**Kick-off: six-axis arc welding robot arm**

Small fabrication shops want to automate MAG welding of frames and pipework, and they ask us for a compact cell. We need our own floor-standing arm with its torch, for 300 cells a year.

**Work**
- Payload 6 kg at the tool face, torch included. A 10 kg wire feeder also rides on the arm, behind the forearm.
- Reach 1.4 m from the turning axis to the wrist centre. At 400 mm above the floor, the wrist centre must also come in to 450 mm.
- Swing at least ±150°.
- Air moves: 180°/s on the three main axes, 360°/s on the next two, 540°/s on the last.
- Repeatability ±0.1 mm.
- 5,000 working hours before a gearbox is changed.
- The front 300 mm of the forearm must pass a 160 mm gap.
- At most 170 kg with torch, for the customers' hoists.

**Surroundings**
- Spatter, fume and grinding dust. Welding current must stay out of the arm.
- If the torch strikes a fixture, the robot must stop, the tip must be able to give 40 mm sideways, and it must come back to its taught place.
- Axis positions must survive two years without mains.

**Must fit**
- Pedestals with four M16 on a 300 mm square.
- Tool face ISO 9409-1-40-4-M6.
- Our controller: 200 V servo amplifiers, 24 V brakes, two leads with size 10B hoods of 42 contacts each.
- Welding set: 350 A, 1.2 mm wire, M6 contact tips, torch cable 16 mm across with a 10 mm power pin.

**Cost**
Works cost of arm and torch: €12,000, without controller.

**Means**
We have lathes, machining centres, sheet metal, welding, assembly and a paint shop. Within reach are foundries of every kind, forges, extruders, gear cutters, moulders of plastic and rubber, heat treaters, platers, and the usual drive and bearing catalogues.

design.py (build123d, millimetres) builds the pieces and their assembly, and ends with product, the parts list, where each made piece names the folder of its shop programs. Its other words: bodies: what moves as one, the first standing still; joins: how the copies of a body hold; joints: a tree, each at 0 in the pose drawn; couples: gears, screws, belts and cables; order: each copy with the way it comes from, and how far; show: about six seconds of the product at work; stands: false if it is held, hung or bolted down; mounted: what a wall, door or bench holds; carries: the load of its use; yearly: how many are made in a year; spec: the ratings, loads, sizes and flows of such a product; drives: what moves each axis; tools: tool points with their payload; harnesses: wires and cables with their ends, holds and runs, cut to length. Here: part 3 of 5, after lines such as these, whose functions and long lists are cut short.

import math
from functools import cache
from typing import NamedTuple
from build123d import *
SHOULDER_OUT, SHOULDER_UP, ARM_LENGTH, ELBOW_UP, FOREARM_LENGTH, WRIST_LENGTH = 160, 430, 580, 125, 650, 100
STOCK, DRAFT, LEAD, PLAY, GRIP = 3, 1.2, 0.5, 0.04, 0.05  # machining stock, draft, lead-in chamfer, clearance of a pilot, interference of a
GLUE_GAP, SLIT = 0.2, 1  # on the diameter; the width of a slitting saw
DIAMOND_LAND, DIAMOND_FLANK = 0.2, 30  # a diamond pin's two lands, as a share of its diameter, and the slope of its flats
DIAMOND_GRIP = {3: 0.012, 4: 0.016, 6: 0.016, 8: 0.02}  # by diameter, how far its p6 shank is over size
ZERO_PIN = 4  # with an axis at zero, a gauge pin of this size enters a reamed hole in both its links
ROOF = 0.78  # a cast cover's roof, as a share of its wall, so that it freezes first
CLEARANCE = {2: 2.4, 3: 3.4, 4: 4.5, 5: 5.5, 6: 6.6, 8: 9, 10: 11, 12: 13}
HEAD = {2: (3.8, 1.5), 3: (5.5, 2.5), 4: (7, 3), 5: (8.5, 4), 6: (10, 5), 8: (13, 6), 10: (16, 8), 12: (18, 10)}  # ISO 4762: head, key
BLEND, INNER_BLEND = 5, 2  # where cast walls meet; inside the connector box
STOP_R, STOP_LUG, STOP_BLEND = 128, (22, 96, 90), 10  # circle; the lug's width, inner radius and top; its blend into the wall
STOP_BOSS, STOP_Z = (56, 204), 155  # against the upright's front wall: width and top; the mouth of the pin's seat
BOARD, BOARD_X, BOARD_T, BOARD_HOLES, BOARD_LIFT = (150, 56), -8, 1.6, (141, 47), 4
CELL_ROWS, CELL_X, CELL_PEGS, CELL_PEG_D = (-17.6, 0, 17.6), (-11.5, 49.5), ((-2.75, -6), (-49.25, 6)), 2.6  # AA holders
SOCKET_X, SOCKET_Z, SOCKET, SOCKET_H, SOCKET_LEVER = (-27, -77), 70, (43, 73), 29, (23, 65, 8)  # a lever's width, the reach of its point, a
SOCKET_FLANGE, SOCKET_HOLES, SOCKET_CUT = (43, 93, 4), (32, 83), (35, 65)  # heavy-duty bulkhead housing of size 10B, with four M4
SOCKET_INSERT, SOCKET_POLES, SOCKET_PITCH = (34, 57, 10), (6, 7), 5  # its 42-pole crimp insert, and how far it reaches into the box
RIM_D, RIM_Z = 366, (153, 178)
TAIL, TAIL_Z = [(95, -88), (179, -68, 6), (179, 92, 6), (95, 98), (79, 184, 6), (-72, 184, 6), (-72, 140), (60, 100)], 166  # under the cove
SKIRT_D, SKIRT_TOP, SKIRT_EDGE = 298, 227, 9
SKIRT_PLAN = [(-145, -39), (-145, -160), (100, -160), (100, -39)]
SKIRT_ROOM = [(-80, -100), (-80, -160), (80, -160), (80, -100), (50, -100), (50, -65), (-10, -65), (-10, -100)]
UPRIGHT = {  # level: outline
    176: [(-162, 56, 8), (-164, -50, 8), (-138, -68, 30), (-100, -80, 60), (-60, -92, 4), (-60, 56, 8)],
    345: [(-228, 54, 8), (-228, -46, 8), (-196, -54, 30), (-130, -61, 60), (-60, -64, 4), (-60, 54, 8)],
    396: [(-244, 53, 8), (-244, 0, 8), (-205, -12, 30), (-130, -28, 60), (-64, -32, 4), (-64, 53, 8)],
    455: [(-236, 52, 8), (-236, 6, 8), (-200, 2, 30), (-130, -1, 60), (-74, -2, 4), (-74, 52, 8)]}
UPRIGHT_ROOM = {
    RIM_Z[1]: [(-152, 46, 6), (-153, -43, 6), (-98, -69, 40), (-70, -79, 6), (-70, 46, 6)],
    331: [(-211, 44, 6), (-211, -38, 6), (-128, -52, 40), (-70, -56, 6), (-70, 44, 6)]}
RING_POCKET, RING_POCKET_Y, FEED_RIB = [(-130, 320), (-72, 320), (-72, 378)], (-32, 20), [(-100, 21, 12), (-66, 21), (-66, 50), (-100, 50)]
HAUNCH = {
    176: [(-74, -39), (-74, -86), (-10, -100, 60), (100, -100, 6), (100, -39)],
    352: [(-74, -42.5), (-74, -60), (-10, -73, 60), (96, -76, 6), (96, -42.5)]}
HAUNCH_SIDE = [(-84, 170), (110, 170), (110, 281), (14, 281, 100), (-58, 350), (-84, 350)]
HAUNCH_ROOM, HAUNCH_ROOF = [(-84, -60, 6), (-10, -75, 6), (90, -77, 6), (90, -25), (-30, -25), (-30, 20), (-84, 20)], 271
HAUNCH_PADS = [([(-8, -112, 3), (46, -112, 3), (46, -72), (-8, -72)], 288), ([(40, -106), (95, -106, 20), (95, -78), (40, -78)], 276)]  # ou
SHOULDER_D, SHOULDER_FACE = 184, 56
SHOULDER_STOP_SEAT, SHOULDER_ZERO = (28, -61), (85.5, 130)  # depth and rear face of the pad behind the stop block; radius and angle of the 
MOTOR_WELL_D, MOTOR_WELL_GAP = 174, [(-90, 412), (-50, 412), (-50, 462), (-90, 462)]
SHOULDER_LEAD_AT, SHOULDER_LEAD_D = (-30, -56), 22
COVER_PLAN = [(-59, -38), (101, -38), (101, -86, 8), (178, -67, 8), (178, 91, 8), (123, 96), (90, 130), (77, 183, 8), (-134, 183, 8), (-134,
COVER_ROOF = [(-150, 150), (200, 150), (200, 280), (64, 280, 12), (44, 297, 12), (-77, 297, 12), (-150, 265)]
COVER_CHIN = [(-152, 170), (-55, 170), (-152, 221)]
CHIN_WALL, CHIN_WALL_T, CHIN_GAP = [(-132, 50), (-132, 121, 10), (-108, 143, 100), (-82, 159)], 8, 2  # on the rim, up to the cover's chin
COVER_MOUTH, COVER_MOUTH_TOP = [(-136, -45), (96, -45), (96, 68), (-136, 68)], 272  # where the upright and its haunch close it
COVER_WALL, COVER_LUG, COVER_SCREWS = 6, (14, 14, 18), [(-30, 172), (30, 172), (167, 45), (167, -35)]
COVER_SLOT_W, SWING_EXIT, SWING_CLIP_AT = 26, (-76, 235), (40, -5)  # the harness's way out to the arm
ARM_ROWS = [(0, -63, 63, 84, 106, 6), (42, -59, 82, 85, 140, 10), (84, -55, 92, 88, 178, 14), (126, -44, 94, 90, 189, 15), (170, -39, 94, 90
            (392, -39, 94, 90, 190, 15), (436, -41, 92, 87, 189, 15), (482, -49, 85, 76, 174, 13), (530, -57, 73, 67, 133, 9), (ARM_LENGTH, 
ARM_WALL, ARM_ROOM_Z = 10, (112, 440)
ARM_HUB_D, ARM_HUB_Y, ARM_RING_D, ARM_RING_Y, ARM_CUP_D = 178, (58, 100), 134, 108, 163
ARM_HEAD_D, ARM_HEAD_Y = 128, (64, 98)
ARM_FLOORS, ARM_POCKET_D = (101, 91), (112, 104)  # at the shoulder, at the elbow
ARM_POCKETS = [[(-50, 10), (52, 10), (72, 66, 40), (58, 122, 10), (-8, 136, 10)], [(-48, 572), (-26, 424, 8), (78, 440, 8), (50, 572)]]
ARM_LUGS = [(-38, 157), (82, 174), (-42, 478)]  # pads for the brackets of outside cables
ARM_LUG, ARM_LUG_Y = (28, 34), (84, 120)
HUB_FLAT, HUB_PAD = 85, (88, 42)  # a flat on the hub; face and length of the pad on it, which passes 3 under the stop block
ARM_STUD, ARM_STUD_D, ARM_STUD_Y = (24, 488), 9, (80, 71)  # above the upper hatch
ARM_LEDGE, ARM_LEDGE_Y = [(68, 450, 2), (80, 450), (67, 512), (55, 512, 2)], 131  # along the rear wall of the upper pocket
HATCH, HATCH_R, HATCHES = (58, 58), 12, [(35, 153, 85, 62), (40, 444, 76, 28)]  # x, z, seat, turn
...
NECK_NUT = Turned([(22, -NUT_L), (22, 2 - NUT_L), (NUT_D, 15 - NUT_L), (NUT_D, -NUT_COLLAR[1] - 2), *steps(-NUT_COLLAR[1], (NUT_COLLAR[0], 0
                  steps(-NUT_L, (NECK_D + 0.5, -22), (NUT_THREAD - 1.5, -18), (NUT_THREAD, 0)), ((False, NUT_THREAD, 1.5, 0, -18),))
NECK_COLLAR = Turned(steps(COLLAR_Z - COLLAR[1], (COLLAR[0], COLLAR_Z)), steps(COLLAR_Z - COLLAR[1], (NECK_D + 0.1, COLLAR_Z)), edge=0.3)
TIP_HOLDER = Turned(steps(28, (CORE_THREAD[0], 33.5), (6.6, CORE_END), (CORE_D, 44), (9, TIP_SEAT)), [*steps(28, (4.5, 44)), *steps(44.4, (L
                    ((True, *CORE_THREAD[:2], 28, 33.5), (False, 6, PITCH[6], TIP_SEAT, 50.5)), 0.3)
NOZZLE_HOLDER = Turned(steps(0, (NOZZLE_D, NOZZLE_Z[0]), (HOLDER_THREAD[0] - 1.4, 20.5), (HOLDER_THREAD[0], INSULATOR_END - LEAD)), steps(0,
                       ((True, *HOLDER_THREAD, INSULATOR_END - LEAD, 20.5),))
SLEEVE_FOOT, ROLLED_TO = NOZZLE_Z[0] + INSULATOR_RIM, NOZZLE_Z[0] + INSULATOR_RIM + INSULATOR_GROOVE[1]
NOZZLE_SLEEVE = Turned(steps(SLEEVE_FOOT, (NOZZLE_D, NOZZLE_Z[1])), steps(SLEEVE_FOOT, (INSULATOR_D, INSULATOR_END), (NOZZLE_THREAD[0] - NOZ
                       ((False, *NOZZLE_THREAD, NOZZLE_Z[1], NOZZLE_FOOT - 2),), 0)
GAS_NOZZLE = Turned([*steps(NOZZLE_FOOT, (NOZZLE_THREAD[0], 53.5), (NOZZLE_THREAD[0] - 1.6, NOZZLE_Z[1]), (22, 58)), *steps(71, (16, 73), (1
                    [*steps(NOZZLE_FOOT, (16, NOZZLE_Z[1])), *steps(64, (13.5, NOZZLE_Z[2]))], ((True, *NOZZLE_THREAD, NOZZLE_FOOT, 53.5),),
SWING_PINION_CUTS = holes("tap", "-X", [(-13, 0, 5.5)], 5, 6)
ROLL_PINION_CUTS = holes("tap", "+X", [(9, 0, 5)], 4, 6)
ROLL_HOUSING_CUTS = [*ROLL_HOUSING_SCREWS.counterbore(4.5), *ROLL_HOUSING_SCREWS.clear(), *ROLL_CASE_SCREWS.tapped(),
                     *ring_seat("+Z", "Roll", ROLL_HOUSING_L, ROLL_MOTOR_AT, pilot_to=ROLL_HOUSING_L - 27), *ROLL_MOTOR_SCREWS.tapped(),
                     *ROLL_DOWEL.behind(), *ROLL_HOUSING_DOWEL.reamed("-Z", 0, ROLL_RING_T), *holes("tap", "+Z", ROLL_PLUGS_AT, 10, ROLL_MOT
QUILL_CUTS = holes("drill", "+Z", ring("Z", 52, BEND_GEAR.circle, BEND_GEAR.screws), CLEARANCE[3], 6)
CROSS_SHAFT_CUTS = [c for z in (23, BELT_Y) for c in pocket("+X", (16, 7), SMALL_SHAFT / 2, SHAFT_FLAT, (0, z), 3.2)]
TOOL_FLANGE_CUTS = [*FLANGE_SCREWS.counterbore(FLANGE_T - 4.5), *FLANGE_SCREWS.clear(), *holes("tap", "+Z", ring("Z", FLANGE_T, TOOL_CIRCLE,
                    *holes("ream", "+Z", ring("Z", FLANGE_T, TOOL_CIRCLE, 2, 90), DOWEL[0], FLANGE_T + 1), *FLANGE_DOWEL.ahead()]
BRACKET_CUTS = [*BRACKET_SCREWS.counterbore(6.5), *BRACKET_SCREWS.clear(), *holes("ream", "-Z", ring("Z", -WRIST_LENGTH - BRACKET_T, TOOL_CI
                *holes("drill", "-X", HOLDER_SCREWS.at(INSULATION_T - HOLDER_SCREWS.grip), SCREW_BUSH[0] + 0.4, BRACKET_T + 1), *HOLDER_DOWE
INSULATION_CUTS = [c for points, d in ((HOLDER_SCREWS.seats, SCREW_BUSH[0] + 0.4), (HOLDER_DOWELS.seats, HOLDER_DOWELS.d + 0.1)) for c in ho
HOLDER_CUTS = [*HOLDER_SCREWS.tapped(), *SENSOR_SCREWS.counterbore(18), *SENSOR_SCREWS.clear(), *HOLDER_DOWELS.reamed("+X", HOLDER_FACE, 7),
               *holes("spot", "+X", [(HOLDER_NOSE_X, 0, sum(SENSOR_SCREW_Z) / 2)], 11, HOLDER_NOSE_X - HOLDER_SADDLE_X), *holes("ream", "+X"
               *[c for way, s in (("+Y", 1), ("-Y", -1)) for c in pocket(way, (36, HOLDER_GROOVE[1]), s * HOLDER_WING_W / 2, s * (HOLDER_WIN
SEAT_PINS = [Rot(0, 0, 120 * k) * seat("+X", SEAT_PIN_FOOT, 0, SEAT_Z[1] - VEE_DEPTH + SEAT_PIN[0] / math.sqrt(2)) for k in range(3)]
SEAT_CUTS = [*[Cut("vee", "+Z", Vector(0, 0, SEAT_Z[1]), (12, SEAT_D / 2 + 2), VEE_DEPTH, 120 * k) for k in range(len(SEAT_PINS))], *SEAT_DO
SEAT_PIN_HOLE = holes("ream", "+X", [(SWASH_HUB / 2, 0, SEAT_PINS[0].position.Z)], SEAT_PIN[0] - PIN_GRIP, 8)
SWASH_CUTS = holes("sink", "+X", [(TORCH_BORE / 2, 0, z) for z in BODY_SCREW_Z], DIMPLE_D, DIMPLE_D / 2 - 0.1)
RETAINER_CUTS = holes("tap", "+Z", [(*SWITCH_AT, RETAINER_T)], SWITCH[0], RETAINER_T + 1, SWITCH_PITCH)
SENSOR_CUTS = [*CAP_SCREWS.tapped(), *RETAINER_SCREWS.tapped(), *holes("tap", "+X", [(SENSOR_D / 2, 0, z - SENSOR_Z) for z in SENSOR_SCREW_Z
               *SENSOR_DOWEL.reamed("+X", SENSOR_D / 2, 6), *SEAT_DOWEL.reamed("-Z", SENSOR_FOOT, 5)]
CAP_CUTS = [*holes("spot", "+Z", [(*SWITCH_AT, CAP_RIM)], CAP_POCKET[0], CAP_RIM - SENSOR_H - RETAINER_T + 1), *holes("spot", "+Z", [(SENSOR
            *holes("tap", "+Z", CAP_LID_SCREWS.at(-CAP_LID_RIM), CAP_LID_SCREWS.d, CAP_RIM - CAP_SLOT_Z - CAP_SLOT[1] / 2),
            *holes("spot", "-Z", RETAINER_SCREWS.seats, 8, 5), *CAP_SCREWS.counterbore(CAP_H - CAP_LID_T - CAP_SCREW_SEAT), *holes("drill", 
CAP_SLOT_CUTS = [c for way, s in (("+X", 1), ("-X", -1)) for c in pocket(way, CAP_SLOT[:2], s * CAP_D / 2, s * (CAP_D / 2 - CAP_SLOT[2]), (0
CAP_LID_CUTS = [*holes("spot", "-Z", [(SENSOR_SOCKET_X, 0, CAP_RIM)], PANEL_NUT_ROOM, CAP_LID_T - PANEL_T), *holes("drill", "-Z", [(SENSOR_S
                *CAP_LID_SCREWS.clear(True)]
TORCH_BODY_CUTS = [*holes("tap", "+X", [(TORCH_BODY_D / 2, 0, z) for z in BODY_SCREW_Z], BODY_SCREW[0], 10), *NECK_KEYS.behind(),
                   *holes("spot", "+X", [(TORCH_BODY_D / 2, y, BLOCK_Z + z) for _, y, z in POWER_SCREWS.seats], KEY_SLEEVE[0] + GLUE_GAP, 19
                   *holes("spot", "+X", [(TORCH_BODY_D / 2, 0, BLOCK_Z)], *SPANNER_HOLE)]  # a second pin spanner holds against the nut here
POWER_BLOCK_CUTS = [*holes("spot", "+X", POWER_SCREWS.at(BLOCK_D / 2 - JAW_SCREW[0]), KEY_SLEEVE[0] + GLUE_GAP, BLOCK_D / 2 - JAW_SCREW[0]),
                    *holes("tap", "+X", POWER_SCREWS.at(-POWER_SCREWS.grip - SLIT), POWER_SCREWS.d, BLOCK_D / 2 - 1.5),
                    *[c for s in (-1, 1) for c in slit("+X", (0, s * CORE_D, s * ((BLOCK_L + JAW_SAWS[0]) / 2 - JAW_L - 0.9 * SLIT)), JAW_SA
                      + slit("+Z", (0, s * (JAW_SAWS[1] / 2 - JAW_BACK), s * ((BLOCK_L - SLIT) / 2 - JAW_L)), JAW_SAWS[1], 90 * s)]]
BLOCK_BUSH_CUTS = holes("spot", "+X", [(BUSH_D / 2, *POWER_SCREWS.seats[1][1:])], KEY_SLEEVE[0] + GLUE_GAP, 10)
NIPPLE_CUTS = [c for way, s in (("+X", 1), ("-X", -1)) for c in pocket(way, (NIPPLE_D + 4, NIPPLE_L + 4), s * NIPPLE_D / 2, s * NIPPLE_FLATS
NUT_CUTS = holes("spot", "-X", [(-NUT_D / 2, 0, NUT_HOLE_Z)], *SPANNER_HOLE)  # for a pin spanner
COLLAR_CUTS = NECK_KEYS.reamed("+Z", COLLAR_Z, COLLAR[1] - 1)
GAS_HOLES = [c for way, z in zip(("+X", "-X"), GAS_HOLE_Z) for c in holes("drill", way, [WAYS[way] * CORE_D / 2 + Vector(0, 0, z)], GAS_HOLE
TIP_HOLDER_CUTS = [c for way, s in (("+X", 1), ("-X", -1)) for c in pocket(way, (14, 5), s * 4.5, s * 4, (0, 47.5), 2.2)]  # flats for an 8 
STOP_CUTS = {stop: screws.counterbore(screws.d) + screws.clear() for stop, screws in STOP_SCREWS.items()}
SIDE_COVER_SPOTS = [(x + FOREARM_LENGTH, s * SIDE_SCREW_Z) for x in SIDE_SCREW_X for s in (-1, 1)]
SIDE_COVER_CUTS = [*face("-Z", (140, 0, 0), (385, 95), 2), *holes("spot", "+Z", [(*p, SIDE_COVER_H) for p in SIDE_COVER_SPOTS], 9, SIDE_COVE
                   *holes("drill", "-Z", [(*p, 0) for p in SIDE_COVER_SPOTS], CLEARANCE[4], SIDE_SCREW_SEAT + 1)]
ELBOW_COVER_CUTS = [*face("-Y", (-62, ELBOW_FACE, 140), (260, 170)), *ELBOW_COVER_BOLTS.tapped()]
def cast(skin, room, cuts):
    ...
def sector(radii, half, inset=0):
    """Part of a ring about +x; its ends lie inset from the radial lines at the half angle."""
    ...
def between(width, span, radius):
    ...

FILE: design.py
@cache
def turret_skin():
    stop_seat = sector((SHOULDER_D / 2 - 2, SHOULDER_STOP.block_r[1]), SHOULDER_STOP.half(), STOP_PAD[2])
    with BuildPart() as skirt:
        drum("Z", SKIRT_D, RIM_Z[1] - 2, SKIRT_TOP, draft=2)
        fillet(skirt.edges().sort_by(Axis.Z)[-1], SKIRT_EDGE)
        prism("Z", SKIRT_PLAN, RIM_Z[0], SKIRT_TOP + 1, mode=KEEP)
    with BuildPart() as haunch:
        levels(HAUNCH)
        prism("Y", HAUNCH_SIDE, -RIM_D, 0, mode=KEEP)
    with BuildPart() as shoulder:
        drum("Y", SHOULDER_D, -STOCK, SHOULDER_FACE + STOCK, SHOULDER_AT)
        fillet(shoulder.edges().sort_by(Axis.Y)[0], 4)
        extrude(STOP_SEATS[0] * Pos(0, 0, STOCK) * stop_seat, amount=SHOULDER_STOP_SEAT[0] + STOCK, dir=WAYS["-Y"])
        split(bisect_by=facing("-X", (SHOULDER_STOP_SEAT[1], 0, 0)))
    with BuildPart() as chin_wall:
        plan = CHIN_WALL + [(CHIN_WALL[-1][0], CHIN_WALL[0][1])]
        prism("Z", plan, RIM_Z[1], SKIRT_TOP, DRAFT)
        prism("Z", [(x + CHIN_WALL_T, y - CHIN_WALL_T / 2, *radius) for x, y, *radius in plan], SKIRT_TOP, RIM_Z[1], DRAFT, mode=CUT)
        prism("Y", [(x, z - CHIN_GAP) for x, z in COVER_CHIN], 0, RIM_D, mode=KEEP)
    with BuildPart() as turret:
        for level in RIM_Z:
            drum("Z", RIM_D, TAIL_Z, level, draft=DRAFT)
        fillet(turret.edges().sort_by(Axis.Z)[-1], 2)
        prism("Z", TAIL, TAIL_Z, RIM_Z[1])
        levels(UPRIGHT)
        add(haunch.part)
        add(skirt.part)
        for pad, top in HAUNCH_PADS:
            prism("Z", pad, SKIRT_TOP - SKIRT_EDGE, top, DRAFT)
        add(shoulder.part)
        on_rim, on_skirt = [turret.edges().filter_by_position(Axis.Z, z - 0.01, z + 0.01) for z in (RIM_Z[1], SKIRT_TOP)]
        fillet([e for e in on_rim if math.hypot(e.center().X, e.center().Y) < RIM_D / 2 - 7 and min(e.center().X, e.center().Y) < -105]
               + [e for e in on_skirt if -95 < e.center().Y < -60 and -110 < e.center().X < -10], BLEND)
        add(chin_wall.part)
        drum("Z", SWING_GEAR.rim + 8, RIM_Z[0], SWING_SEAT - STOCK, draft=2)
        drum("Z", SWING_GEAR.body - 2 * STOCK, SWING_SEAT - STOCK, SWING_CHAMBER - STOCK, draft=2, mode=CUT)
    return turret.part


@cache
def turret_room():
    with BuildPart() as ring_pocket:
        prism("Y", RING_POCKET, *RING_POCKET_Y)
        fillet(ring_pocket.edges(), BLEND)
    with BuildPart() as room:
        drum("Z", SKIRT_D - 22, RIM_Z[1], SKIRT_TOP - 10)
        prism("Z", SKIRT_ROOM, RIM_Z[0], SKIRT_TOP, mode=KEEP)
        levels(UPRIGHT_ROOM)
        prism("Z", FEED_RIB, *UPRIGHT_ROOM, mode=CUT)
        add(ring_pocket.part)
        prism("Z", oblong((2 * STOP_BOSS[0], STOP_BOSS[0]), (-STOP_R - STOP_BOSS[0] / 2, 0), STOP_BOSS[0] / 2 - 2), RIM_Z[1], STOP_BOSS[1], 2, mode=CUT)
        prism("Z", HAUNCH_ROOM, RIM_Z[1], HAUNCH_ROOF)
        drum("Z", SHOULDER_LEAD_D, HAUNCH_ROOF - 5, 360, SHOULDER_LEAD_AT)
        prism("Y", MOTOR_WELL_GAP, -100, -STOCK)
        lathe("Y", [(MOTOR_WELL_D + 14, -100), (MOTOR_WELL_D, -STOCK), *steps(-STOCK, (SHOULDER_MOTOR.pilot - 2 * STOCK, 17), (SHOULDER_GEAR.body - 2 * STOCK, 75))], SHOULDER_AT)
    return room.part


def make_turret():
    return cast(turret_skin(), turret_room(), TURRET_CUTS)


def turret_cover_body(inset):
    foot, top = RIM_Z[1] - STOCK, COVER_ROOF[4][1] + 1
    with BuildPart() as body:
        prism("Z", COVER_PLAN, foot, top, DRAFT, inset)
        prism("Y", COVER_ROOF, -RIM_D, RIM_D, inset=ROOF * inset, mode=KEEP)
    return body.part


@cache
def turret_cover_skin():
    outside, inside = turret_cover_body(0), turret_cover_body(COVER_WALL)
    with BuildPart() as mouth:
        prism("Z", COVER_MOUTH, RIM_Z[1] - STOCK, COVER_MOUTH_TOP, DRAFT)
        prism("Y", COVER_ROOF, -RIM_D, RIM_D, inset=ROOF * COVER_WALL, mode=KEEP)
    with BuildPart() as bosses:
        for place in COVER_SCREWS:
            prism("Z", oblong(COVER_LUG[:2], place, 4), RIM_Z[1] - STOCK, RIM_Z[1] + COVER_LUG[2])
        add(turret_cover_body(COVER_WALL / 2), mode=KEEP)
    with BuildPart() as cover:
        add(outside)
        add(inside, mode=CUT)
        add(mouth.part, mode=CUT)
        add(bosses.part)
        prism("Y", COVER_CHIN, 0, RIM_D, mode=CUT)
        prism("Z", oblong((COVER_SLOT_W, 130), (SWING_EXIT[0], 95), 11), RIM_Z[1] - STOCK, SHOULDER_UP - 120, 0.7, mode=CUT)
    return cover.part


def make_turret_cover():
    with BuildPart() as cover:
        add(turret_cover_skin())
        machine(COVER_CUTS)
    return cover.part


def arm_section(z, front, rear, inner, outer, radius):
    lean = (outer - inner) * math.tan(math.radians(DRAFT))
    return Plane.XY.offset(z) * outline([(front, inner, radius), (rear, inner, radius), (rear - lean, outer, radius), (front + lean, outer, radius)])


@cache
def lower_arm_skin():
    low, high = ARM_ROWS[4], ARM_ROWS[5]
    straight = [(low[0] + (high[0] - low[0]) * k / 5, *low[1:]) for k in range(1, 5)]
    with BuildPart() as hubs:
        drum("Y", ARM_HUB_D, *ARM_HUB_Y)
        drum("Y", ARM_RING_D, ARM_HUB_Y[1], ARM_RING_Y)
        drum("Y", ARM_HEAD_D, *ARM_HEAD_Y, ELBOW_AT)
        fillet([f.outer_wire().edge() for f in hubs.faces().filter_by(Axis.Y) if f.center().Y > ARM_FLOORS[1]], 3)
    with BuildPart() as arm:
        loft([arm_section(*row) for row in sorted(ARM_ROWS + straight)])
        add(hubs.part)
        for place in ARM_LUGS:
            prism("Y", oblong(ARM_LUG, place, 3), *ARM_LUG_Y[::-1], DRAFT)
        for stop, centre in ((SHOULDER_STOP, (0, 0)), (ELBOW_STOP, ELBOW_AT)):
            (root, tip), (crest, foot) = stop.lug_r, LUG_SLOPE
            for angle, side in zip(stop.lugs, (stop.sense, -stop.sense)):
                prism("Y", [polar(r, angle + side * math.degrees(arc / r), centre) for r, arc in ((root, 0), (tip, 0), (tip, crest), (root, foot))], *stop.lug_y)
        prism("Y", oblong((10, ARM_HUB_D / 2), (-5 - HUB_FLAT, 0)), *ARM_HUB_Y, mode=CUT)
        prism("Y", oblong((10, HUB_PAD[1]), (5 - HUB_PAD[0], 0)), *SHOULDER_STOP.lug_y)
        drum("Y", ARM_STUD_D, *ARM_STUD_Y, ARM_STUD, 5)
        for place in HATCH_SEATS:
            extrude(place * Pos(0, 0, STOCK) * outline(oblong(HATCH, radius=HATCH_R)), amount=-20, taper=-DRAFT)
    return arm.part


@cache
def lower_arm_room():
    _, front, rear, inner, outer, radius = ARM_ROWS[4]
    with BuildPart() as room:
        prism("Z", oblong((rear - front, outer - inner), ((front + rear) / 2, (inner + outer) / 2), radius), *ARM_ROOM_Z, inset=ARM_WALL)
        for points, floor, d, z in zip(ARM_POCKETS, ARM_FLOORS, ARM_POCKET_D, (0, ARM_LENGTH)):
            prism("Y", points, floor + STOCK, outer + 10)
            drum("Y", d, floor + STOCK, outer + 10, (0, z))
        prism("Y", ARM_LEDGE, ARM_FLOORS[1], ARM_LEDGE_Y, DRAFT, mode=CUT)
        drum("Y", ARM_CUP_D - 2 * STOCK, ARM_HUB_Y[0] - 10, SHOULDER_OUTPUT - 4 - STOCK)
    return room.part


def make_lower_arm():
    return cast(lower_arm_skin(), lower_arm_room(), ARM_CUTS)


@cache
def elbow_housing_skin():
    top = ELBOW_FACE + STOCK
    with BuildPart() as elbow:
        prism("Y", ELBOW_COLUMN, 0, ELBOW_SIDE, DRAFT)
        prism("Y", ELBOW_COLUMN, 0, top, DRAFT)
        fillet([edge for level in (0, -1) for edge in elbow.faces().sort_by(Axis.Y)[level].edges() if edge.center().X < -90 and edge.center().Z < 100], ELBOW_BLEND)
        prism("X", ELBOW_SLOPE, -200, 100, mode=CUT)
        drum("Y", ELBOW_D, -STOCK, top)
        lathe("X", GEAR_CASE, ROLL_AT)
        fillet([edge for edge in elbow.edges(Select.NEW) if edge.center().X < -95 and edge.center().Y < 45], GEAR_CASE_BLEND)
        for plate in (ELBOW_PLATE, ELBOW_WEDGE, ELBOW_WEB):
            prism("Y", plate, ELBOW_FACE - ELBOW_WALL, top)
        for pad in FEEDER_PADS:
            prism("Y", pad, ELBOW_FACE - 1, FEEDER_PAD_Y, DRAFT)
        for place, size, level in ELBOW_PADS:
            prism("Y", oblong(size, place, 3), level + 26, level, DRAFT)
        split(bisect_by=facing("-Y", (0, top, 0)))
        prism("Y", ELBOW_KEEL, -ROOT_KEEL[2], ROOT_KEEL[2])
    return elbow.part


@cache
def elbow_housing_room():
    with BuildPart() as room:
        lathe("X", GEAR_CASE_ROOM, ROLL_AT)
        prism("Y", oblong((120, 150), (-100, ELBOW_UP)), ROLL_BODY_D / 2 + 1, ELBOW_D, mode=CUT)
        prism("Y", oblong((60, 150), (GEAR_CASE[-1][1] + 30, ELBOW_UP)), ELBOW_FACE - ELBOW_WALL, ELBOW_D, mode=CUT)
        prism("Y", oblong((60, 70), (GEAR_CASE[-1][1] + 30, ELBOW_COLUMN[-1][1] - 34)), -ELBOW_D, ELBOW_D, mode=CUT)
        lathe("Y", [(MOTOR_WELL_D + 8, -60), (MOTOR_WELL_D, -STOCK), *steps(-STOCK, (ELBOW_MOTOR.pilot - 2 * STOCK, ELBOW_SEAT + STOCK), (ELBOW_GEAR.rim - 4, 85))])
        prism("Y", ELBOW_COLUMN_ROOM, ELBOW_SIDE + ELBOW_WALL + 4, ELBOW_FACE - ELBOW_WALL)
        prism("Y", ELBOW_WINDOW, ELBOW_FACE - ELBOW_WALL - 5, 85)
    return room.part


def make_elbow_housing():
    return cast(elbow_housing_skin(), elbow_housing_room(), ELBOW_CUTS)


def elbow_cover_body(inset):
    with BuildPart() as body:
        prism("Y", ELBOW_PLATE, ELBOW_FACE - STOCK, ELBOW_COVER_Y + 1, DRAFT, inset)
        prism("Z", ELBOW_COVER_NOSE, 0, 2 * ELBOW_UP, inset=ROOF * inset, mode=KEEP)
    return body.part


@cache
def elbow_cover_skin():
    outside, inside, foot = elbow_cover_body(0), elbow_cover_body(ELBOW_COVER_WALL), ELBOW_FACE - STOCK
    with BuildPart() as cover:
        add(outside)
        prism("Y", oblong(ELBOW_COVER_PAD[1], ELBOW_COVER_PAD[0], 3), foot, ELBOW_COVER_PAD[2], DRAFT)
        place, size, level = ELBOW_PADS[0]
        prism("Y", oblong(size, place, 3), foot, -level, DRAFT)
        add(inside, mode=CUT)
        (x, z), size, end = ELBOW_COVER_PAD
        prism("Y", oblong((size[0] - 2 * ELBOW_COVER_WALL, size[1]), (x, z + ELBOW_COVER_WALL)), foot, end - ELBOW_COVER_WALL, DRAFT, mode=CUT)
        for place in ELBOW_COVER_SCREWS:
            prism("Y", oblong(COVER_LUG[:2], place, 4), foot, ELBOW_FACE + COVER_LUG[2])
        prism("Y", oblong(ELBOW_COVER_GAP[1], ELBOW_COVER_GAP[0]), foot, ELBOW_COVER_GAP[2], DRAFT, mode=CUT)
    return cover.part


def make_elbow_cover():
    with BuildPart() as cover:
        add(elbow_cover_skin())
        machine(ELBOW_COVER_CUTS)
    return cover.part


@cache
def forearm_root_skin():
    with BuildPart() as root:
        lathe("X", ROOT_CROWN)
        split(bisect_by=Plane.XY.offset(ROOT_CROWN_Z))
        lathe("X", ROOT)
        for place, size, reach in (ROOT_PAD, ROOT_KEEL):
            for side in (-1, 1):
                prism("Y", oblong(size, place), 0, side * reach, 1)
    return root.part


@cache
def forearm_root_room():
    with BuildPart() as room:
        lathe("X", ROOT_ROOM)
    return room.part


def make_forearm_root():
    return cast(forearm_root_skin(), forearm_root_room(), ROOT_CUTS)


@cache
def forearm_skin():
    side, tip = FOREARM_SIDE + STOCK, -FOREARM_LENGTH - NOSE_D / 2
    with BuildPart() as profile:
        drum("Y", NOSE_D, -side - 1, side + 1, BEND_AT)
        prism("Y", [(-FOREARM_LENGTH, -NOSE_D / 2), (FORK_ROOT, -58), (NECK_X + 10, -58), (NECK_X + 10, 62), (FORK_ROOT, 62), (-FOREARM_LENGTH, NOSE_D / 2)], -side - 1, side + 1)
    with BuildPart() as waist:
        for end in (-side - 1, side + 1):
            prism("Y", [(tip - 5, FOREARM_WAIST[0][1]), *FOREARM_WAIST, (tip - 5, FOREARM_WAIST[-1][1])], 0, end, DRAFT)
    with BuildPart() as forearm:
        with BuildSketch(Plane.YZ.offset(tip - 1)) as section:
            with BuildLine():
                for edge, crown in zip(FOREARM_EDGE, FOREARM_CROWN):
                    ThreePointArc((-side, edge), (0, crown), (side, edge))
                for y in (-side, side):
                    Line((y, FOREARM_EDGE[0]), (y, FOREARM_EDGE[1]))
            make_face()
            fillet(section.vertices(), 5)
        extrude(amount=NECK_X + 10 - tip, dir=(1, 0, 0))
        lathe("X", FOREARM_NECK, mode=KEEP)
        add(profile.part, mode=KEEP)
        add(waist.part, mode=KEEP)
    return forearm.part


@cache
def forearm_room():
    reach = FOREARM_SIDE + 15
    with BuildPart() as fork:
        prism("Z", [(-720, -FORK_GAP / 2), (FORK_ROOT, -FORK_GAP / 2, 44), (FORK_ROOT, FORK_GAP / 2, 44), (-720, FORK_GAP / 2)], -reach, reach)
        for side in (-1, 1):
            drum("Y", CHEEK_BOSS_D, side * (CHEEK_Y - STOCK), side * reach, BEND_AT, mode=CUT)
    with BuildPart() as room:
        prism("X", FOREARM_ROOM, *FOREARM_ROOM_X)
        prism("Y", FOREARM_ROOM_SIDE, -reach, reach, mode=KEEP)
        for size, x in ((MOTOR_WINDOW, BEND_MOTOR_X), (MOTOR_WINDOW, TWIST_MOTOR_X), (CLIP_WINDOW, CLIP_WINDOW_X)):
            prism("Y", oblong(size, (x, 0), 8.5), -reach, reach)
        prism("Y", CLIP_BOSS, FOREARM_CLIP.foot[1], FOREARM_CLIP.foot[1] - 10, mode=CUT)
        drum("X", NECK_WAY_D, FOREARM_ROOM_X[1] - 1, NECK_X + 25)
        drum("Y", BEND_GEAR.body - 2 * STOCK, -reach, reach, BEND_AT)
        add(fork.part)
    return room.part


def make_forearm():
    return cast(forearm_skin(), forearm_room(), FOREARM_CUTS + ACCESS_HOLES)


def side_cover_outline():
    nose, end = SIDE_COVER_W / 2, SIDE_COVER_X + FOREARM_LENGTH
    with BuildSketch() as sketch:
        Polygon((0, -nose), (end, -nose), (end, nose), (0, nose), align=None)
        fillet(sketch.vertices().group_by(Axis.X)[-1], SIDE_COVER_BEVEL + 5)
        Circle(nose)
    return sketch.sketch


def side_cover_body(inset):
    with BuildSketch() as plan:
        add(side_cover_outline())
        if inset:
            offset(amount=-inset)
    with BuildPart() as body:
        extrude(Plane.XY.offset(-2) * plan.sketch, amount=SIDE_COVER_H + 2 - ROOF * inset, taper=2)
        chamfer(body.faces().sort_by(Axis.Z)[-1].edges(), SIDE_COVER_BEVEL - 0.4 * inset)
        fillet(body.faces().sort_by(Axis.Z)[-1].edges(), 7 - inset)
    return body.part


@cache
def side_cover_skin():
    outside, inside = side_cover_body(0), side_cover_body(SIDE_COVER_WALL)
    with BuildPart() as room:
        add(inside)
        for place in SIDE_COVER_SPOTS:
            drum("Z", 16, SIDE_COVER_H, -2, place, 2, CUT)
    with BuildPart() as cover:
        add(outside)
        add(room.part, mode=CUT)
    return cover.part


@cache
def make_side_cover():
    with BuildPart() as cover:
        add(side_cover_skin())
        machine(SIDE_COVER_CUTS)
    return cover.part


@cache
def wrist_body_skin():
    with BuildPart() as wrist:
        drum("Y", KNUCKLE_D, -BARREL_D, BARREL_D)
        drum("Z", THROAT_D, -14, BARREL_END)
        fillet(wrist.edges(Select.NEW), KNUCKLE_BLEND)
        lathe("Z", [(THROAT_D - 4, BARREL_SHOULDER[0]), (BARREL_CAST_D, *BARREL_SHOULDER[1:]), (BARREL_CAST_D, BARREL_END - STOCK)])
        drum("Y", 3 * KNUCKLE_D, -KNUCKLE_CAST_Y, KNUCKLE_CAST_Y, mode=KEEP)
    return wrist.part


@cache
def wrist_body_room():
    with BuildPart() as room:
        drum("Y", WRIST_ROOM_D - 2 * STOCK, WRIST_WALL_Y[1] + STOCK, 60)
        lathe("Z", steps(BARREL_END - 20, (TWIST_GEAR.body - 2 * STOCK, BARREL_END - TWIST_GEAR.span[0] - 2), (WRIST_WAY_D, -10)))
    return room.part


def make_wrist_body():
    return cast(wrist_body_skin(), wrist_body_room(), WRIST_CUTS)


# ======== Turned and milled pieces

def turned(shape, cuts=()):
    with BuildPart() as piece:
        turn(shape)
        machine(cuts)
    return piece.part


def make_swing_tube():
    return turned(SWING_TUBE)


def make_roll_tube():
    return turned(ROLL_TUBE)


def make_stop_pin():
    return turned(STOP_PIN)


def make_swing_pinion():
    with BuildPart() as pinion:
        turn(SWING_PINION)
        hob(SWING_MODULE, SWING_TEETH[0], *[z for _, z in SWING_PINION.outside[2:]], SWING_BACKLASH)
        prism("Z", keyway(SWING_MOTOR), 0, SWING_MOTOR.reach, mode=CUT)
        machine(SWING_PINION_CUTS)
    return pinion.part


def make_roll_pinion():
    with BuildPart() as pinion:
        turn(ROLL_PINION)
        hob(ROLL_MODULE, ROLL_TEETH[0], *[z for _, z in ROLL_PINION.outside[2:]])
        machine(ROLL_PINION_CUTS)
    return pinion.part


def make_roll_wheel():
    with BuildPart() as wheel:
        turn(ROLL_WHEEL)
        hob(ROLL_MODULE, ROLL_TEETH[1], *[z for _, z in ROLL_WHEEL.outside[2:]])
        machine(ROLL_WHEEL_SCREWS.clear())
    return wheel.part

def make_roll_housing():
    return turned(ROLL_HOUSING, ROLL_HOUSING_CUTS)


def make_quill():
    return turned(QUILL, QUILL_CUTS)


def make_cross_shaft():
    return turned(CROSS_SHAFT, CROSS_SHAFT_CUTS)


def make_tool_flange():
    return turned(TOOL_FLANGE, TOOL_FLANGE_CUTS)


def bracket_plan():
    with BuildSketch() as plan:
        Circle(BRACKET_D / 2)
        Rectangle(2 - BRACKET_FACE, BRACKET_W, align=(Align.MAX, Align.CENTER))
        fillet(plan.vertices().filter_by_position(Axis.X, -BRACKET_D / 2, -1), 8)
    return plan.sketch


def make_torch_bracket():
    with BuildPart() as bracket:
        prism("Y", BRACKET_SIDE, -BRACKET_D, BRACKET_D)
        extrude(bracket_plan(), amount=2 * WRIST_LENGTH, dir=(0, 0, -1), mode=KEEP)
        machine(BRACKET_CUTS)
    return bracket.part


def holder_plan(end, radius):
    """The saddle that lies round the sensor housing, out to its end toward the wrist."""
    with BuildSketch() as plan:
        tip, shoulder, root = HOLDER_WING_X
        side = [(tip, HOLDER_WING_W / 2, 0), (shoulder, HOLDER_WING_W / 2, 2), (root, HOLDER_W / 2, 11), (end, HOLDER_W / 2, radius)]
        add(outline([(x, -y, r) for x, y, r in side] + side[::-1]))
        with Locations((TORCH_X, 0)):
            Circle(SENSOR_D / 2, mode=CUT)
    return plan.sketch


def holder_plans():
    return [holder_plan(HOLDER_SADDLE_X, 4), holder_plan(HOLDER_NOSE_X, 28), outline(HOLDER_BLOCK)]


def make_sensor_holder():
    with BuildPart() as holder:
        for plan, low, high in zip(holder_plans(), HOLDER_Z, HOLDER_Z[1:]):
            extrude(Plane.XY.offset(low) * plan, amount=high - low)
        machine(HOLDER_CUTS)
    return holder.part


def make_sensor_housing():
    return turned(SENSOR_HOUSING, SENSOR_CUTS)


def insulation_plan():
    return outline(between(*INSULATION, 1))


def make_insulating_plate():
    with BuildPart() as plate:
        extrude(insulation_plan(), amount=INSULATION_T)
        machine(INSULATION_CUTS)
    return plate.part


def make_seat_ring():
    return turned(SEAT_RING, SEAT_CUTS)


def make_swash_shaft():
    with BuildPart() as shaft:
        turn(SWASH_SHAFT)
        machine_round(SEAT_PIN_HOLE, len(SEAT_PINS))
        machine(SWASH_CUTS)
    return shaft.part


def make_sensor_boot():
    with BuildPart() as boot:
        lathe("Z", BOOT_OUTSIDE + BOOT_INSIDE[::-1], closed=True)
    return boot.part


def make_sensor_sleeve():
    return turned(SENSOR_SLEEVE)


def make_sensor_spring():
    with BuildPart() as spring:
        drum("Z", SPRING[0], 0, SENSOR_H - SWASH_Z[1] - SLEEVE_FLOOR)  # the coils are drawn as their envelope
        Hole(SPRING[0] / 2 - SPRING[1])
    return spring.part


def make_sensor_cap():
    with BuildPart() as cap:
        turn(SENSOR_CAP)
        machine_round(CAP_SLOT_CUTS[:1], 2 * len(CAP_SLOT_TURNS), CAP_SLOT_TURNS[0])
        machine(CAP_CUTS)
    return cap.part


def make_sensor_lid():
    return turned(SENSOR_LID, CAP_LID_CUTS)


def make_torch_body():
    return turned(TORCH_BODY, TORCH_BODY_CUTS)


def make_power_block():
    return turned(POWER_BLOCK, POWER_BLOCK_CUTS)


@cache
def make_block_bush():
    return turned(BLOCK_BUSH, BLOCK_BUSH_CUTS)


def make_neck_nut():
    return turned(NECK_NUT, NUT_CUTS)


def make_neck_collar():
    return turned(NECK_COLLAR, COLLAR_CUTS)


def neck_tube(outside, inside, above=0, beyond=0):
    with BuildPart() as tube:
        with BuildLine(Plane.XZ):
            Line((0, above), (0, -NECK_RUN))
            bend = CenterArc((NECK_R, -NECK_RUN), NECK_R, 180, NECK_BEND)
            PolarLine(bend @ 1, NECK_END + beyond, NECK_BEND - 90)
        with BuildSketch(Plane.XY.offset(above)):
            Circle(outside / 2)
            Circle(inside / 2, mode=CUT)
        sweep()
    return tube.part


def make_swan_neck():
    return neck_tube(NECK_D, NECK_D - 2 * NECK_WALL)


def make_neck_insulation():
    return neck_tube(CORE_D + 2 * CORE_SKIN, CORE_D, BLOCK_Z - BUSH_L - NECK_TOP, CORE_END - NECK_SOCKET - CORE_BARE)


def make_neck_liner():
    return neck_tube(*LINER, CORE_TOP + NIPPLE_SOCKET - NECK_TOP, TIP_SEAT - TIP_THREAD - NECK_SOCKET)  # the coils are drawn as their envelope


def make_liner_nipple():
    return turned(LINER_NIPPLE, NIPPLE_CUTS)


def make_current_tube():
    size, pitch, depth = CORE_THREAD
    bent = neck_tube(CORE_D, CORE_BORE, CORE_TOP - NECK_TOP, CORE_END - NECK_SOCKET)
    with BuildPart() as tube:
        add(bent)
        chamfer(tube.faces().sort_by(Axis.Z)[-1].outer_wire().edges(), LEAD)
        add(cutter("tap", size, depth, pitch).moved(NECK_MOUTH * Pos(0, 0, CORE_END)), mode=CUT)
        machine(holes("sink", "+Z", [(0, 0, CORE_TOP - NECK_TOP)], CORE_MOUTH, CORE_MOUTH / 2 - 1))
    return tube.part


def make_tip_holder():
    with BuildPart() as holder:
        turn(TIP_HOLDER)
        machine_round(GAS_HOLES, len(GAS_HOLE_TURNS))
        machine(TIP_HOLDER_CUTS)
    return holder.part


def rolled_rim(d):
    return [(d - 2 * INSULATOR_GROOVE[0], SLEEVE_FOOT), (d, ROLLED_TO)]


def insert_outside():
    """The brass insert is keyed in the moulding by a rib."""
    return steps(NOZZLE_Z[0], (INSERT_D, ROLLED_TO + 2), (INSERT_D + 0.6, INSULATOR_END - 3), (INSERT_D, INSULATOR_END))


def make_nozzle_insulator():
    return turned(Turned([*steps(NOZZLE_Z[0], (NOZZLE_D, SLEEVE_FOOT)), *rolled_rim(INSULATOR_D), (INSULATOR_D, INSULATOR_END)], insert_outside(), edge=0))


def make_insulator_insert():
    return turned(Turned(insert_outside(), steps(NOZZLE_Z[0], (HOLDER_THREAD[0], INSULATOR_END)), edge=0))


def make_gas_diffuser():
    (outside, inside, eye), (circle, count, d), end = DIFFUSER, DIFFUSER_HOLES, NOZZLE_FOOT - 0.2
    cup = Turned(steps(INSULATOR_END, (outside, end)), steps(INSULATOR_END, (inside, end - DIFFUSER_FACE), (eye, end)), edge=0.3)
    return turned(cup, holes("drill", "+Z", ring("Z", end, circle, count), d, DIFFUSER_FACE))


def make_nozzle_holder():
    return turned(NOZZLE_HOLDER)


def make_nozzle_sleeve():
    return turned(NOZZLE_SLEEVE._replace(outside=rolled_rim(NOZZLE_D) + NOZZLE_SLEEVE.outside[1:], inside=rolled_rim(INSULATOR_D) + NOZZLE_SLEEVE.inside[1:]))


def make_gas_nozzle():
    return turned(GAS_NOZZLE)


# ======== Pieces from sheet

@cache
def make_hub_cap():
    with BuildPart() as cap:
        drum("Z", ARM_POCKET_D[1] - 2, 0, PLATE_SCREWS.grip)
        machine(PLATE_SCREWS.countersink() + PLATE_SCREWS.clear())
    return cap.part


@cache
def make_hatch():
    with BuildPart() as hatch:
        prism("Z", oblong(HATCH, radius=HATCH_R), 0, PLATE_SCREWS.grip)
        machine(PLATE_SCREWS.countersink() + PLATE_SCREWS.clear())
    return hatch.part


@cache
def make_motor_plate():
    with BuildPart() as plate:
        with BuildSketch():
            RectangleRounded(*MOTOR_PLATE, 4)
            Circle(WRIST_MOTOR.pilot / 2 + 0.1, mode=CUT)
            with GridLocations(*MOTOR_PLATE_SCREWS, 2, 2):
                SlotCenterToCenter(BELT_TAKE_UP, CLEARANCE[4], mode=CUT)
        extrude(amount=MOTOR_PLATE_T)
        machine(WRIST_MOTOR_SCREWS.tapped())
    return plate.part


@cache
def make_side_gasket():
    with BuildPart() as gasket:
        with BuildSketch():
            add(side_cover_outline())
            offset(amount=-SIDE_COVER_WALL, mode=CUT)
            with Locations(*SIDE_COVER_SPOTS):
                Circle(COVER_SHIM[0] / 2 + 2.5)
                Circle(COVER_SHIM[0] / 2, mode=CUT)
        extrude(amount=GASKET_FREE)
    return gasket.part


def stop_block(stop):
    with BuildPart() as block:
        extrude(sector(stop.block_r, stop.half(), STOP_PAD[2]), amount=STOP_BLOCK_T)
        machine(STOP_CUTS[stop])
    return block.part


def make_shoulder_stop():
    return stop_block(SHOULDER_STOP)


def make_elbow_stop():
    return stop_block(ELBOW_STOP)


@cache
def make_stop_pad():
    with BuildPart() as pad:
        prism("Z", oblong(STOP_PAD[:2], radius=1), 0, STOP_PAD[2])
    return pad.part


def make_spring_retainer():
    with BuildPart() as plate:
        with BuildSketch():
            Circle(SENSOR_D / 2 - 0.5)
            Circle(RETAINER_HOLE / 2, mode=CUT)
            with PolarLocations(SENSOR_CIRCLE / 2, 6):
                Circle(CLEARANCE[4] / 2, mode=CUT)
        extrude(amount=RETAINER_T)
        machine(RETAINER_CUTS)
    return plate.part


def make_battery_board():
    with BuildPart() as board:
        with BuildSketch():
            Rectangle(*BOARD)
            with GridLocations(*BOARD_HOLES, 2, 2):
                Circle(1.6, mode=CUT)
            with Locations(*[(column + x, row + y) for column in CELL_X for row in CELL_ROWS for x, y in CELL_PEGS]):
                Circle(CELL_PEG_D / 2, mode=CUT)
        extrude(amount=BOARD_T)
    return board.part


# ======== Bought units and standard parts

def hexagon(across, start, end, mode=ADD):
    prism("Z", [(p.X, p.Y) for p in ring("Z", 0, across / math.cos(math.pi / 6), 6)], start, end, mode=mode)


@cache
def make_cap_screw(d, length):
    head, key = HEAD[d]
    with BuildPart() as screw:
        lathe("Z", [(0.8 * d, -length), (d, 0.1 * d - length), (d, 0), (head, 0), (head, 0.9 * d), (head - 0.2 * d, d)])
        hexagon(key, 0.45 * d, d, CUT)
    return screw.part


@cache
def make_countersunk_screw(d, length):
    with BuildPart() as screw:
        lathe("Z", [(0.8 * d, -length), (d, 0.1 * d - length), (d, -0.62 * d), (2.24 * d, 0)])
        hexagon(HEAD[d][1] - 0.5, -0.44 * d, 0, CUT)
    return screw.part


@cache
def make_set_screw(d, length):
    with BuildPart() as screw:
        lathe("Z", [(0.3 * d, -length), (d, 0.3 * d - length), (d, 0)])
        hexagon(d / 2, -0.4 * length, 0, CUT)
    return screw.part


@cache
def make_tube(outside, inside, length):
    with BuildPart() as tube:
        drum("Z", outside, 0, length)
        Hole(inside / 2)
    return tube.part


@cache
def make_dowel(d, length):
    with BuildPart() as dowel:
        drum("Z", d, 0, length)
        chamfer(dowel.edges().filter_by(GeomType.CIRCLE), 0.1 * d)
    return dowel.part


@cache
def make_diamond_pin(d, length, oversize=True):
    """The shank, below z = 0, is pressed in. The head slips into its hole, and bears on two lands toward +x and -x."""
    land, shank = DIAMOND_LAND * d / 2, d + DIAMOND_GRIP[d] * oversize
    reach = math.sqrt(((d - PLAY) / 2) ** 2 - land ** 2) + land / math.tan(math.radians(DIAMOND_FLANK))
    waist = reach * math.tan(math.radians(DIAMOND_FLANK))
    with BuildPart() as pin:
        lathe("Z", [(d - PLAY, 0), (d - PLAY, length / 2 - 0.2 * d), (0.8 * d, length / 2)])
        prism("Z", [(reach, 0), (0, waist), (-reach, 0), (0, -waist)], 0, length / 2, mode=KEEP)
        lathe("Z", [(0.8 * d, -length / 2), (shank, 0.1 * d - length / 2), (shank, 0)])
    return pin.part


def make_lining(tube):
    (d, foot), (_, top) = tube.inside
    with BuildPart() as lining:
        drum("Z", d - GLUE_GAP, foot - LINING[1], top + LINING[1])
        Hole(d / 2 - LINING[0])
    return lining.part


@cache
def make_screw_bush():
    (shank, flange, thick), (room, high) = SCREW_BUSH, BUSH_COLLAR
    foot = LEAD - BRACKET_T - INSULATION_T  # it reaches into the plate
    return turned(Turned(steps(foot, (shank, 0), (flange, thick + high)), steps(foot, (HOLDER_SCREWS.d + 0.2, thick), (room, thick + high)), edge=0))


@cache
def make_access_plug():
    with BuildPart() as plug:
        lathe("Z", [(ACCESS_D - 1, 0), (ACCESS_PLUG[0], 1.5), ACCESS_PLUG])
        drum("Z", ACCESS_D - 4, 2, ACCESS_PLUG[1], mode=CUT)
    return plug.part


@cache
def make_grease_plug():
    with BuildPart() as plug:  # ISO 9974 M10 x 1
        lathe("Z", steps(-8, (10, 0), (14, 3)))
        hexagon(5, -2, 3, CUT)
    return plug.part


@cache
def make_bearing_ring(size, outer):
    bore_d, outside, width = size
    band = 0.32 * (outside - bore_d)
    return make_tube(outside, bore_d + band + 0.1, width) if outer else make_tube(bore_d + band, bore_d, width)


def make_shaft_seal(size):
    shaft, outside, width = size
    shell = [(0.93, 0), (1, 0.1), (1, 0.9), (0.93, 1), (0.72, 1), (0.72, 0.28)]
    lip = [(0.3, 0.28), (0.3, 0.95), (0.23, 0.95), (0, 0.72), (0.2, 0.28), (0.22, 0)]
    with BuildPart() as seal:
        lathe("Z", [(shaft + a * (outside - shaft), b * width) for a, b in shell] + [(shaft + 2 * a * width, b * width) for a, b in lip], closed=True)
    return seal.part


def make_o_ring(unit):
    with BuildPart() as cord:
        Torus(unit.body / 2 - 0.6, 1)
    return cord.part


@cache
def make_face_ring(name):
    d, cord = FACE_RINGS[name]
    with BuildPart() as o_ring, Locations((0, 0, RING_SEAT * cord / 2)):
        Torus(d / 2 + 0.6 * cord, cord / 2)
    return o_ring.part


@cache
def make_gas_ring():
    with BuildPart() as o_ring:
        Torus(CORE_D / 2 + 0.4 * GAS_CORD, GAS_CORD / 2)
    return o_ring.part


def keyway(motor):
    """DIN 6885 keyway in a hub on this motor's shaft."""
    return oblong((motor.shaft / 2 + 0.46 * motor.key, motor.key), (motor.shaft / 4 + 0.23 * motor.key, 0))


@cache
def make_key(motor):
    with BuildPart() as key:
        with BuildSketch(Plane.YZ.offset(motor.shaft / 2 - 0.6 * motor.key)), Locations((0, (motor.reach + SHAFT_SHOULDER) / 2)):
            SlotOverall(0.8 * (motor.reach - SHAFT_SHOULDER), motor.key, rotation=90)
        extrude(amount=motor.key)
    return key.part


def motor_bays(motor):
    """From the front: where the magnets, the brake and the encoder begin and end."""
    return [(-motor.length * a, -motor.length * b) for a, b in ((0.14, 0.52), (0.58, 0.74), (0.8, 0.92))]


@cache
def make_motor_case(motor):
    side, rear, pilot = motor.side, -0.95 * motor.length, 4.5 if motor.key else 2.5
    with BuildPart() as case:
        prism("Z", oblong((side, side)), -motor.flange, 0)
        drum("Z", motor.circle + 2.3 * motor.screw, -motor.flange, 0, mode=KEEP)
        prism("Z", oblong((side, 0.6 * side), radius=0.015 * side), rear, -motor.flange)
        prism("Z", oblong((0.6 * side, side), radius=0.015 * side), rear, -motor.flange)
        lathe("Z", [(0.88 * side, -motor.length), (0.96 * side, rear), (0.96 * side, -motor.flange)])
        lathe("Z", [(motor.pilot - PLAY, 0), (motor.pilot - PLAY, pilot - 0.3), (motor.pilot - 0.6, pilot)])
        for mouth, share in zip(motor.mouths, (1, 0.76)):  # sockets for power with brake, and for the encoder
            high = 2 * (mouth[0] - side / 2)
            with Locations(Plane(mouth, x_dir=(1, 0, 0), z_dir=WAYS[motor.out])):
                Box(high + 0.4, high + 4, high + 4, align=(Align.CENTER, Align.CENTER, Align.MAX))
                Box(share * (high - 3), high + 0.4, high + 4, mode=CUT)
        if motor.lug:
            for start in (rear, -motor.flange - 36):
                prism("Z", oblong((18, 18), motor.lug, 2), start, start + 24)
        machine(holes("drill", "+Z", ring("Z", 0, motor.circle, 4, 45), CLEARANCE[motor.screw], motor.flange))
        for (front, end), share in zip(motor_bays(motor), (0.52, 0.8, 0.7)):
            drum("Z", share * side, front, end, mode=CUT)
        drum("Z", motor.shaft + 3.1, pilot, motor_bays(motor)[2][1], mode=CUT)
    return case.part


@cache
def make_motor_rotor(motor):
    (front, end), _, (_, tail) = motor_bays(motor)
    with BuildPart() as rotor:
        lathe("Z", steps(tail + 1, (motor.shaft + 3, end + 0.1), (0.5 * motor.side, front - 0.1), (motor.shaft + 3, SHAFT_SHOULDER), (motor.shaft, motor.reach)))
        chamfer(rotor.edges().sort_by(Axis.Z)[-1], LEAD)
        if motor.key:
            add(make_key(motor), mode=CUT)
        else:
            shaft_flat(SHAFT_SHOULDER + 1, motor.reach)
    return rotor.part


def shaft_flat(start, end):
    prism("Z", oblong((2, SMALL_SHAFT), (SHAFT_FLAT + 1, 0)), start, end, mode=CUT)


@cache
def make_motor_brake(motor):
    front, end = motor_bays(motor)[1]
    with BuildPart() as brake:
        lathe("Z", steps(end, (0.78 * motor.side, end + 0.6 * (front - end)), (0.6 * motor.side, end + 0.8 * (front - end)), (0.78 * motor.side, front)))
        drum("Z", motor.shaft + 4, front, end, mode=CUT)
    return brake.part


@cache
def make_motor_encoder(motor):
    front, end = motor_bays(motor)[2]
    with BuildPart() as encoder:
        lathe("Z", steps(end + 2, (0.66 * motor.side, end + 3.6), (0.5 * motor.side, front)))
        drum("Z", motor.shaft + 4, front, end, mode=CUT)
    return encoder.part


def output_foot(unit):
    """The level down to which the output fills the case: a cycloidal carrier goes right through."""
    return unit.span[0] + 4


def output_holes(unit):
    turns = FLANGE_TURNS if unit is TWIST_GEAR else [360 * k / unit.out_screws for k in range(unit.out_screws)]
    return [p for t in turns for p in ring("Z", unit.face, unit.out_circle, 1, t)]


def reducer_output_rows(unit, gap):
    """The output's outline, with the ridge of its main bearing."""
    top = unit.span[1] - 3
    return steps(output_foot(unit) - gap, (unit.output - 6 + 2 * gap, top - 6 - gap), (unit.output + 2 + 2 * gap, top + gap), (unit.output - PLAY + 2 * gap, unit.face))

def make_reducer_case(unit):
    with BuildPart() as case:
        drum("Z", unit.body - PLAY, *unit.span)
        chamfer(case.edges().filter_by(GeomType.CIRCLE), LEAD)
        drum("Z", unit.rim, *unit.flange)
        places = ring("Z", unit.flange[1], unit.circle, unit.screws)
        machine(holes("drill", "+Z", places, CLEARANCE[unit.screw], unit.flange[1] - unit.flange[0]))
        machine(holes("drill", "+Z", [(p.X, p.Y, unit.flange[1]) for p in case_dowel(unit).seats], unit.dowel, unit.flange[1] - unit.flange[0]))
        if unit in (BEND_GEAR, TWIST_GEAR):
            drum("Z", CLEARANCE[ZERO_PIN], *unit.flange, (WRIST_ZERO[0], -WRIST_ZERO[1]), mode=CUT)
        if unit is TWIST_GEAR:
            machine(holes("spot", "+Z", places, 6, unit.flange[1] - TWIST_CASE_SCREWS.grip))
        if unit is not BEND_GEAR:  # groove for the O-ring
            lathe("Z", [(unit.body - 3.2, -5.4), (unit.body + 1, -5.4), (unit.body + 1, -2.6), (unit.body - 3.2, -2.6)], mode=CUT, closed=True)
        lathe("Z", reducer_output_rows(unit, 0.05), mode=CUT)
        Hole(unit.bore / 2)
    return case.part


def make_reducer_output(unit):
    with BuildPart() as output:
        lathe("Z", reducer_output_rows(unit, 0))
        chamfer(output.edges().sort_by(Axis.Z)[-1], LEAD)
        machine(holes("drill", "+Z", output_holes(unit), unit.out_screw, 2 * unit.out_screw))
        machine(output_dowels(unit).behind())
        drum("Z", unit.bore + 14.1, output_foot(unit) + 1.95, output_foot(unit) + 8.05, mode=CUT)
        Hole(unit.bore / 2)
    return output.part


def reducer_input_rows(unit, top):
    """What lies inside the unit: the journal, with the cam or crank pinion on it."""
    return [(unit.bore - 0.1, output_foot(unit) + 2), (unit.bore + 14, output_foot(unit) + 8), (unit.bore - 0.1, top)]


def make_swing_centre_gear():
    low, high = [SWING_SEAT - z for z in SWING_TEETH_Z[::-1]]
    with BuildPart() as gear:
        lathe("Z", steps(low, (SWING_MODULE * (SWING_TEETH[1] + 2), high), *reducer_input_rows(SWING_GEAR, 30)))
        hob(SWING_MODULE, SWING_TEETH[1], low, high, SWING_BACKLASH)
        Hole(SWING_SEAL[0] / 2 + 2)
    return gear.part


def make_input_gear(unit, motor, seat_y):
    foot = SHAFT_SHOULDER - seat_y
    with BuildPart() as gear:
        lathe("Z", steps(foot, (unit.bore - 1, foot + 46), (24, foot + 62)))
        hob(1.5, 14, foot + 50, foot + 62)
        drum("Z", motor.shaft, foot, foot + 42, mode=CUT)
        prism("Z", keyway(motor), foot, foot + 42, mode=CUT)
        drum("X", 6, 0, -unit.bore, (0, foot + 12), mode=CUT)
    return gear.part


def make_roll_input():
    end, circle, low = ROLL_INPUT
    with BuildPart() as shaft:
        lathe("Z", steps(low, (end - PLAY, ROLL_GEAR.span[0] - 0.4), *reducer_input_rows(ROLL_GEAR, ROLL_GEAR.face - 1)))
        machine(holes("drill", "-Z", ring("Z", low, circle, 6), 3, 7))
        Hole(ROLL_SEAL[0] / 2 + 0.5)
    return shaft.part


def make_wave_generator(unit, end):
    with BuildPart() as shaft:
        lathe("Z", steps(end, (SMALL_SHAFT, min(end + 16, unit.span[0])), *reducer_input_rows(unit, unit.face - 4)))
        shaft_flat(end, end + 13)
    return shaft.part


def pulley_radius():
    return PULLEY_TEETH * BELT_PITCH / (2 * math.pi)


@cache
def make_pulley(flanges):
    """flanges: the sides along z that have one. A driven pulley has none outside, so that the slack belt slips on."""
    top, tip = PULLEY_FACE / 2, pulley_radius() - BELT_LAND
    with BuildPart() as pulley:
        with BuildSketch(Plane.XY.offset(-top)):
            Circle(tip)
            with PolarLocations(tip, PULLEY_TEETH):
                SlotOverall(2 * BELT_TOOTH + 0.3, 2, mode=CUT)
        extrude(amount=PULLEY_FACE)
        for side in flanges:
            drum("Z", PULLEY_RIM_D, side * top, side * (top + PULLEY_RIM_T))
        Hole(SMALL_SHAFT / 2)
        drum("X", 4, 0, tip, mode=CUT)
    return pulley.part


def make_belt(length):
    """An endless toothed belt round two equal pulleys, the first at the origin and the second along +x."""
    span = (length - PULLEY_TEETH * BELT_PITCH) / 2
    with BuildPart() as belt:
        with BuildSketch():
            with Locations((span / 2, 0)):
                SlotCenterToCenter(span, 2 * (pulley_radius() + BELT_BACK))
                SlotCenterToCenter(span, 2 * (pulley_radius() - BELT_LAND), mode=CUT)
                with GridLocations(BELT_PITCH, 2 * (pulley_radius() - BELT_LAND - BELT_TOOTH + 0.85), round(span / BELT_PITCH) - 5, 2):
                    Circle(0.85)  # the teeth in mesh are left out
        extrude(amount=BELT_W / 2, both=True)
    return belt.part


@cache
def make_mitre_gear():
    """A straight mitre gear with its cone's apex at the origin and its hub toward +z."""
    r, lean = MITRE_MODULE * MITRE_TEETH / 2, math.sqrt(0.5)
    toe = 1 - MITRE_FACE * lean / r
    heel = lambda rise: (r + rise * MITRE_MODULE * lean, r - rise * MITRE_MODULE * lean)
    flank = [(-1.25, 0.46), (0, 0.86), (1.2, 1.42)]  # half a gap's width, by height; both in modules
    gap = [Vector(heel(rise)[0], side * half * MITRE_MODULE, heel(rise)[1]) for side in (-1, 1) for rise, half in flank[::side]]
    (tip_r, tip_z), (rim_r, rim_z) = heel(1), heel(-2.5)
    with BuildPart() as gap_cut:
        loft([Face(Wire.make_polygon([p * share for p in gap])) for share in (toe - 0.05, 1.05)])
    with BuildPart() as gear:
        lathe("Z", [(2 * rim_r * toe, rim_z * toe), (2 * tip_r * toe, tip_z * toe), (2 * tip_r, tip_z), (2 * rim_r, rim_z), (MITRE_HUB, rim_z), (MITRE_HUB, MITRE_BACK)])
        with PolarLocations(0, MITRE_TEETH, 180 / MITRE_TEETH):
            add(gap_cut.part, mode=CUT)
        drum("Z", SMALL_SHAFT, 0, MITRE_BACK, mode=CUT)
        drum("X", 4, 0, MITRE_HUB, (0, MITRE_BACK - 5), mode=CUT)
    return gear.part


@cache
def make_clip(size):
    d, reach = CLIP_D[size], clip_reach(size)
    with BuildPart() as clip:
        prism("Z", [(-6, -CLIP_W / 2, 4), (reach, -CLIP_W / 2), (reach, CLIP_W / 2), (-6, CLIP_W / 2, 4)], 0, CLIP_FOOT)
        drum("Y", d + 2 * CLIP_BAND - 0.2, -CLIP_W / 2, CLIP_W / 2, (reach, d / 2 + CLIP_BAND))
        drum("Y", d, -CLIP_W, CLIP_W, (reach, d / 2 + CLIP_BAND + 0.05), mode=CUT)
        Hole(CLEARANCE[5] / 2)
    return clip.part


@cache
def make_post(size):
    with BuildPart() as post:
        hexagon(10, 0, POST_L[size])
        drum("Z", 5, -POST_STUD, 0)
        drum("Z", 5, POST_L[size] - 10, POST_L[size], mode=CUT)
    return post.part


@cache
def make_base_socket():
    """A rectangular bulkhead connector under its protective cap, with a locking lever at each end; the insert reaches through the wall."""
    wide, reach, thick = SOCKET_LEVER
    lever = [(wide / 2, 0), (wide / 2, SOCKET_HOLES[1] / 2), (0, reach, 4.5), (-wide / 2, SOCKET_HOLES[1] / 2), (-wide / 2, 0)]
    with BuildPart() as socket:
        prism("Z", oblong(SOCKET, radius=8), 0, SOCKET_H)
        fillet(socket.faces().sort_by(Axis.Z)[-1].edges(), 2)
        prism("Z", oblong(SOCKET_FLANGE[:2], radius=5), 0, SOCKET_FLANGE[2])
        for side in (-1, 1):
            prism("Z", [(x, side * y, *radius) for x, y, *radius in lever], SOCKET_FLANGE[2] / 2, thick)
        prism("Z", oblong(SOCKET_INSERT[:2], radius=2), -SOCKET_INSERT[2], 0)
        machine(holes("drill", "+Z", corners("Z", SOCKET_FLANGE[2], SOCKET_HOLES), CLEARANCE[SOCKET_SCREWS.d], SOCKET_FLANGE[2]))
    return socket.part


def make_sensor_switch():
    with BuildPart() as switch:
        lathe("Z", steps(SLEEVE_TOP + SWITCH_GAP - SENSOR_H, (3, 0), SWITCH))
    return switch.part


@cache
def make_body_screw():
    d, length, tip = BODY_SCREW
    with BuildPart() as screw:  # ISO 4027
        lathe("Z", [(tip, -length), (d, (d - tip) / 2 - length), (d, 0)])
        hexagon(d / 2, -3, 0, CUT)
    return screw.part
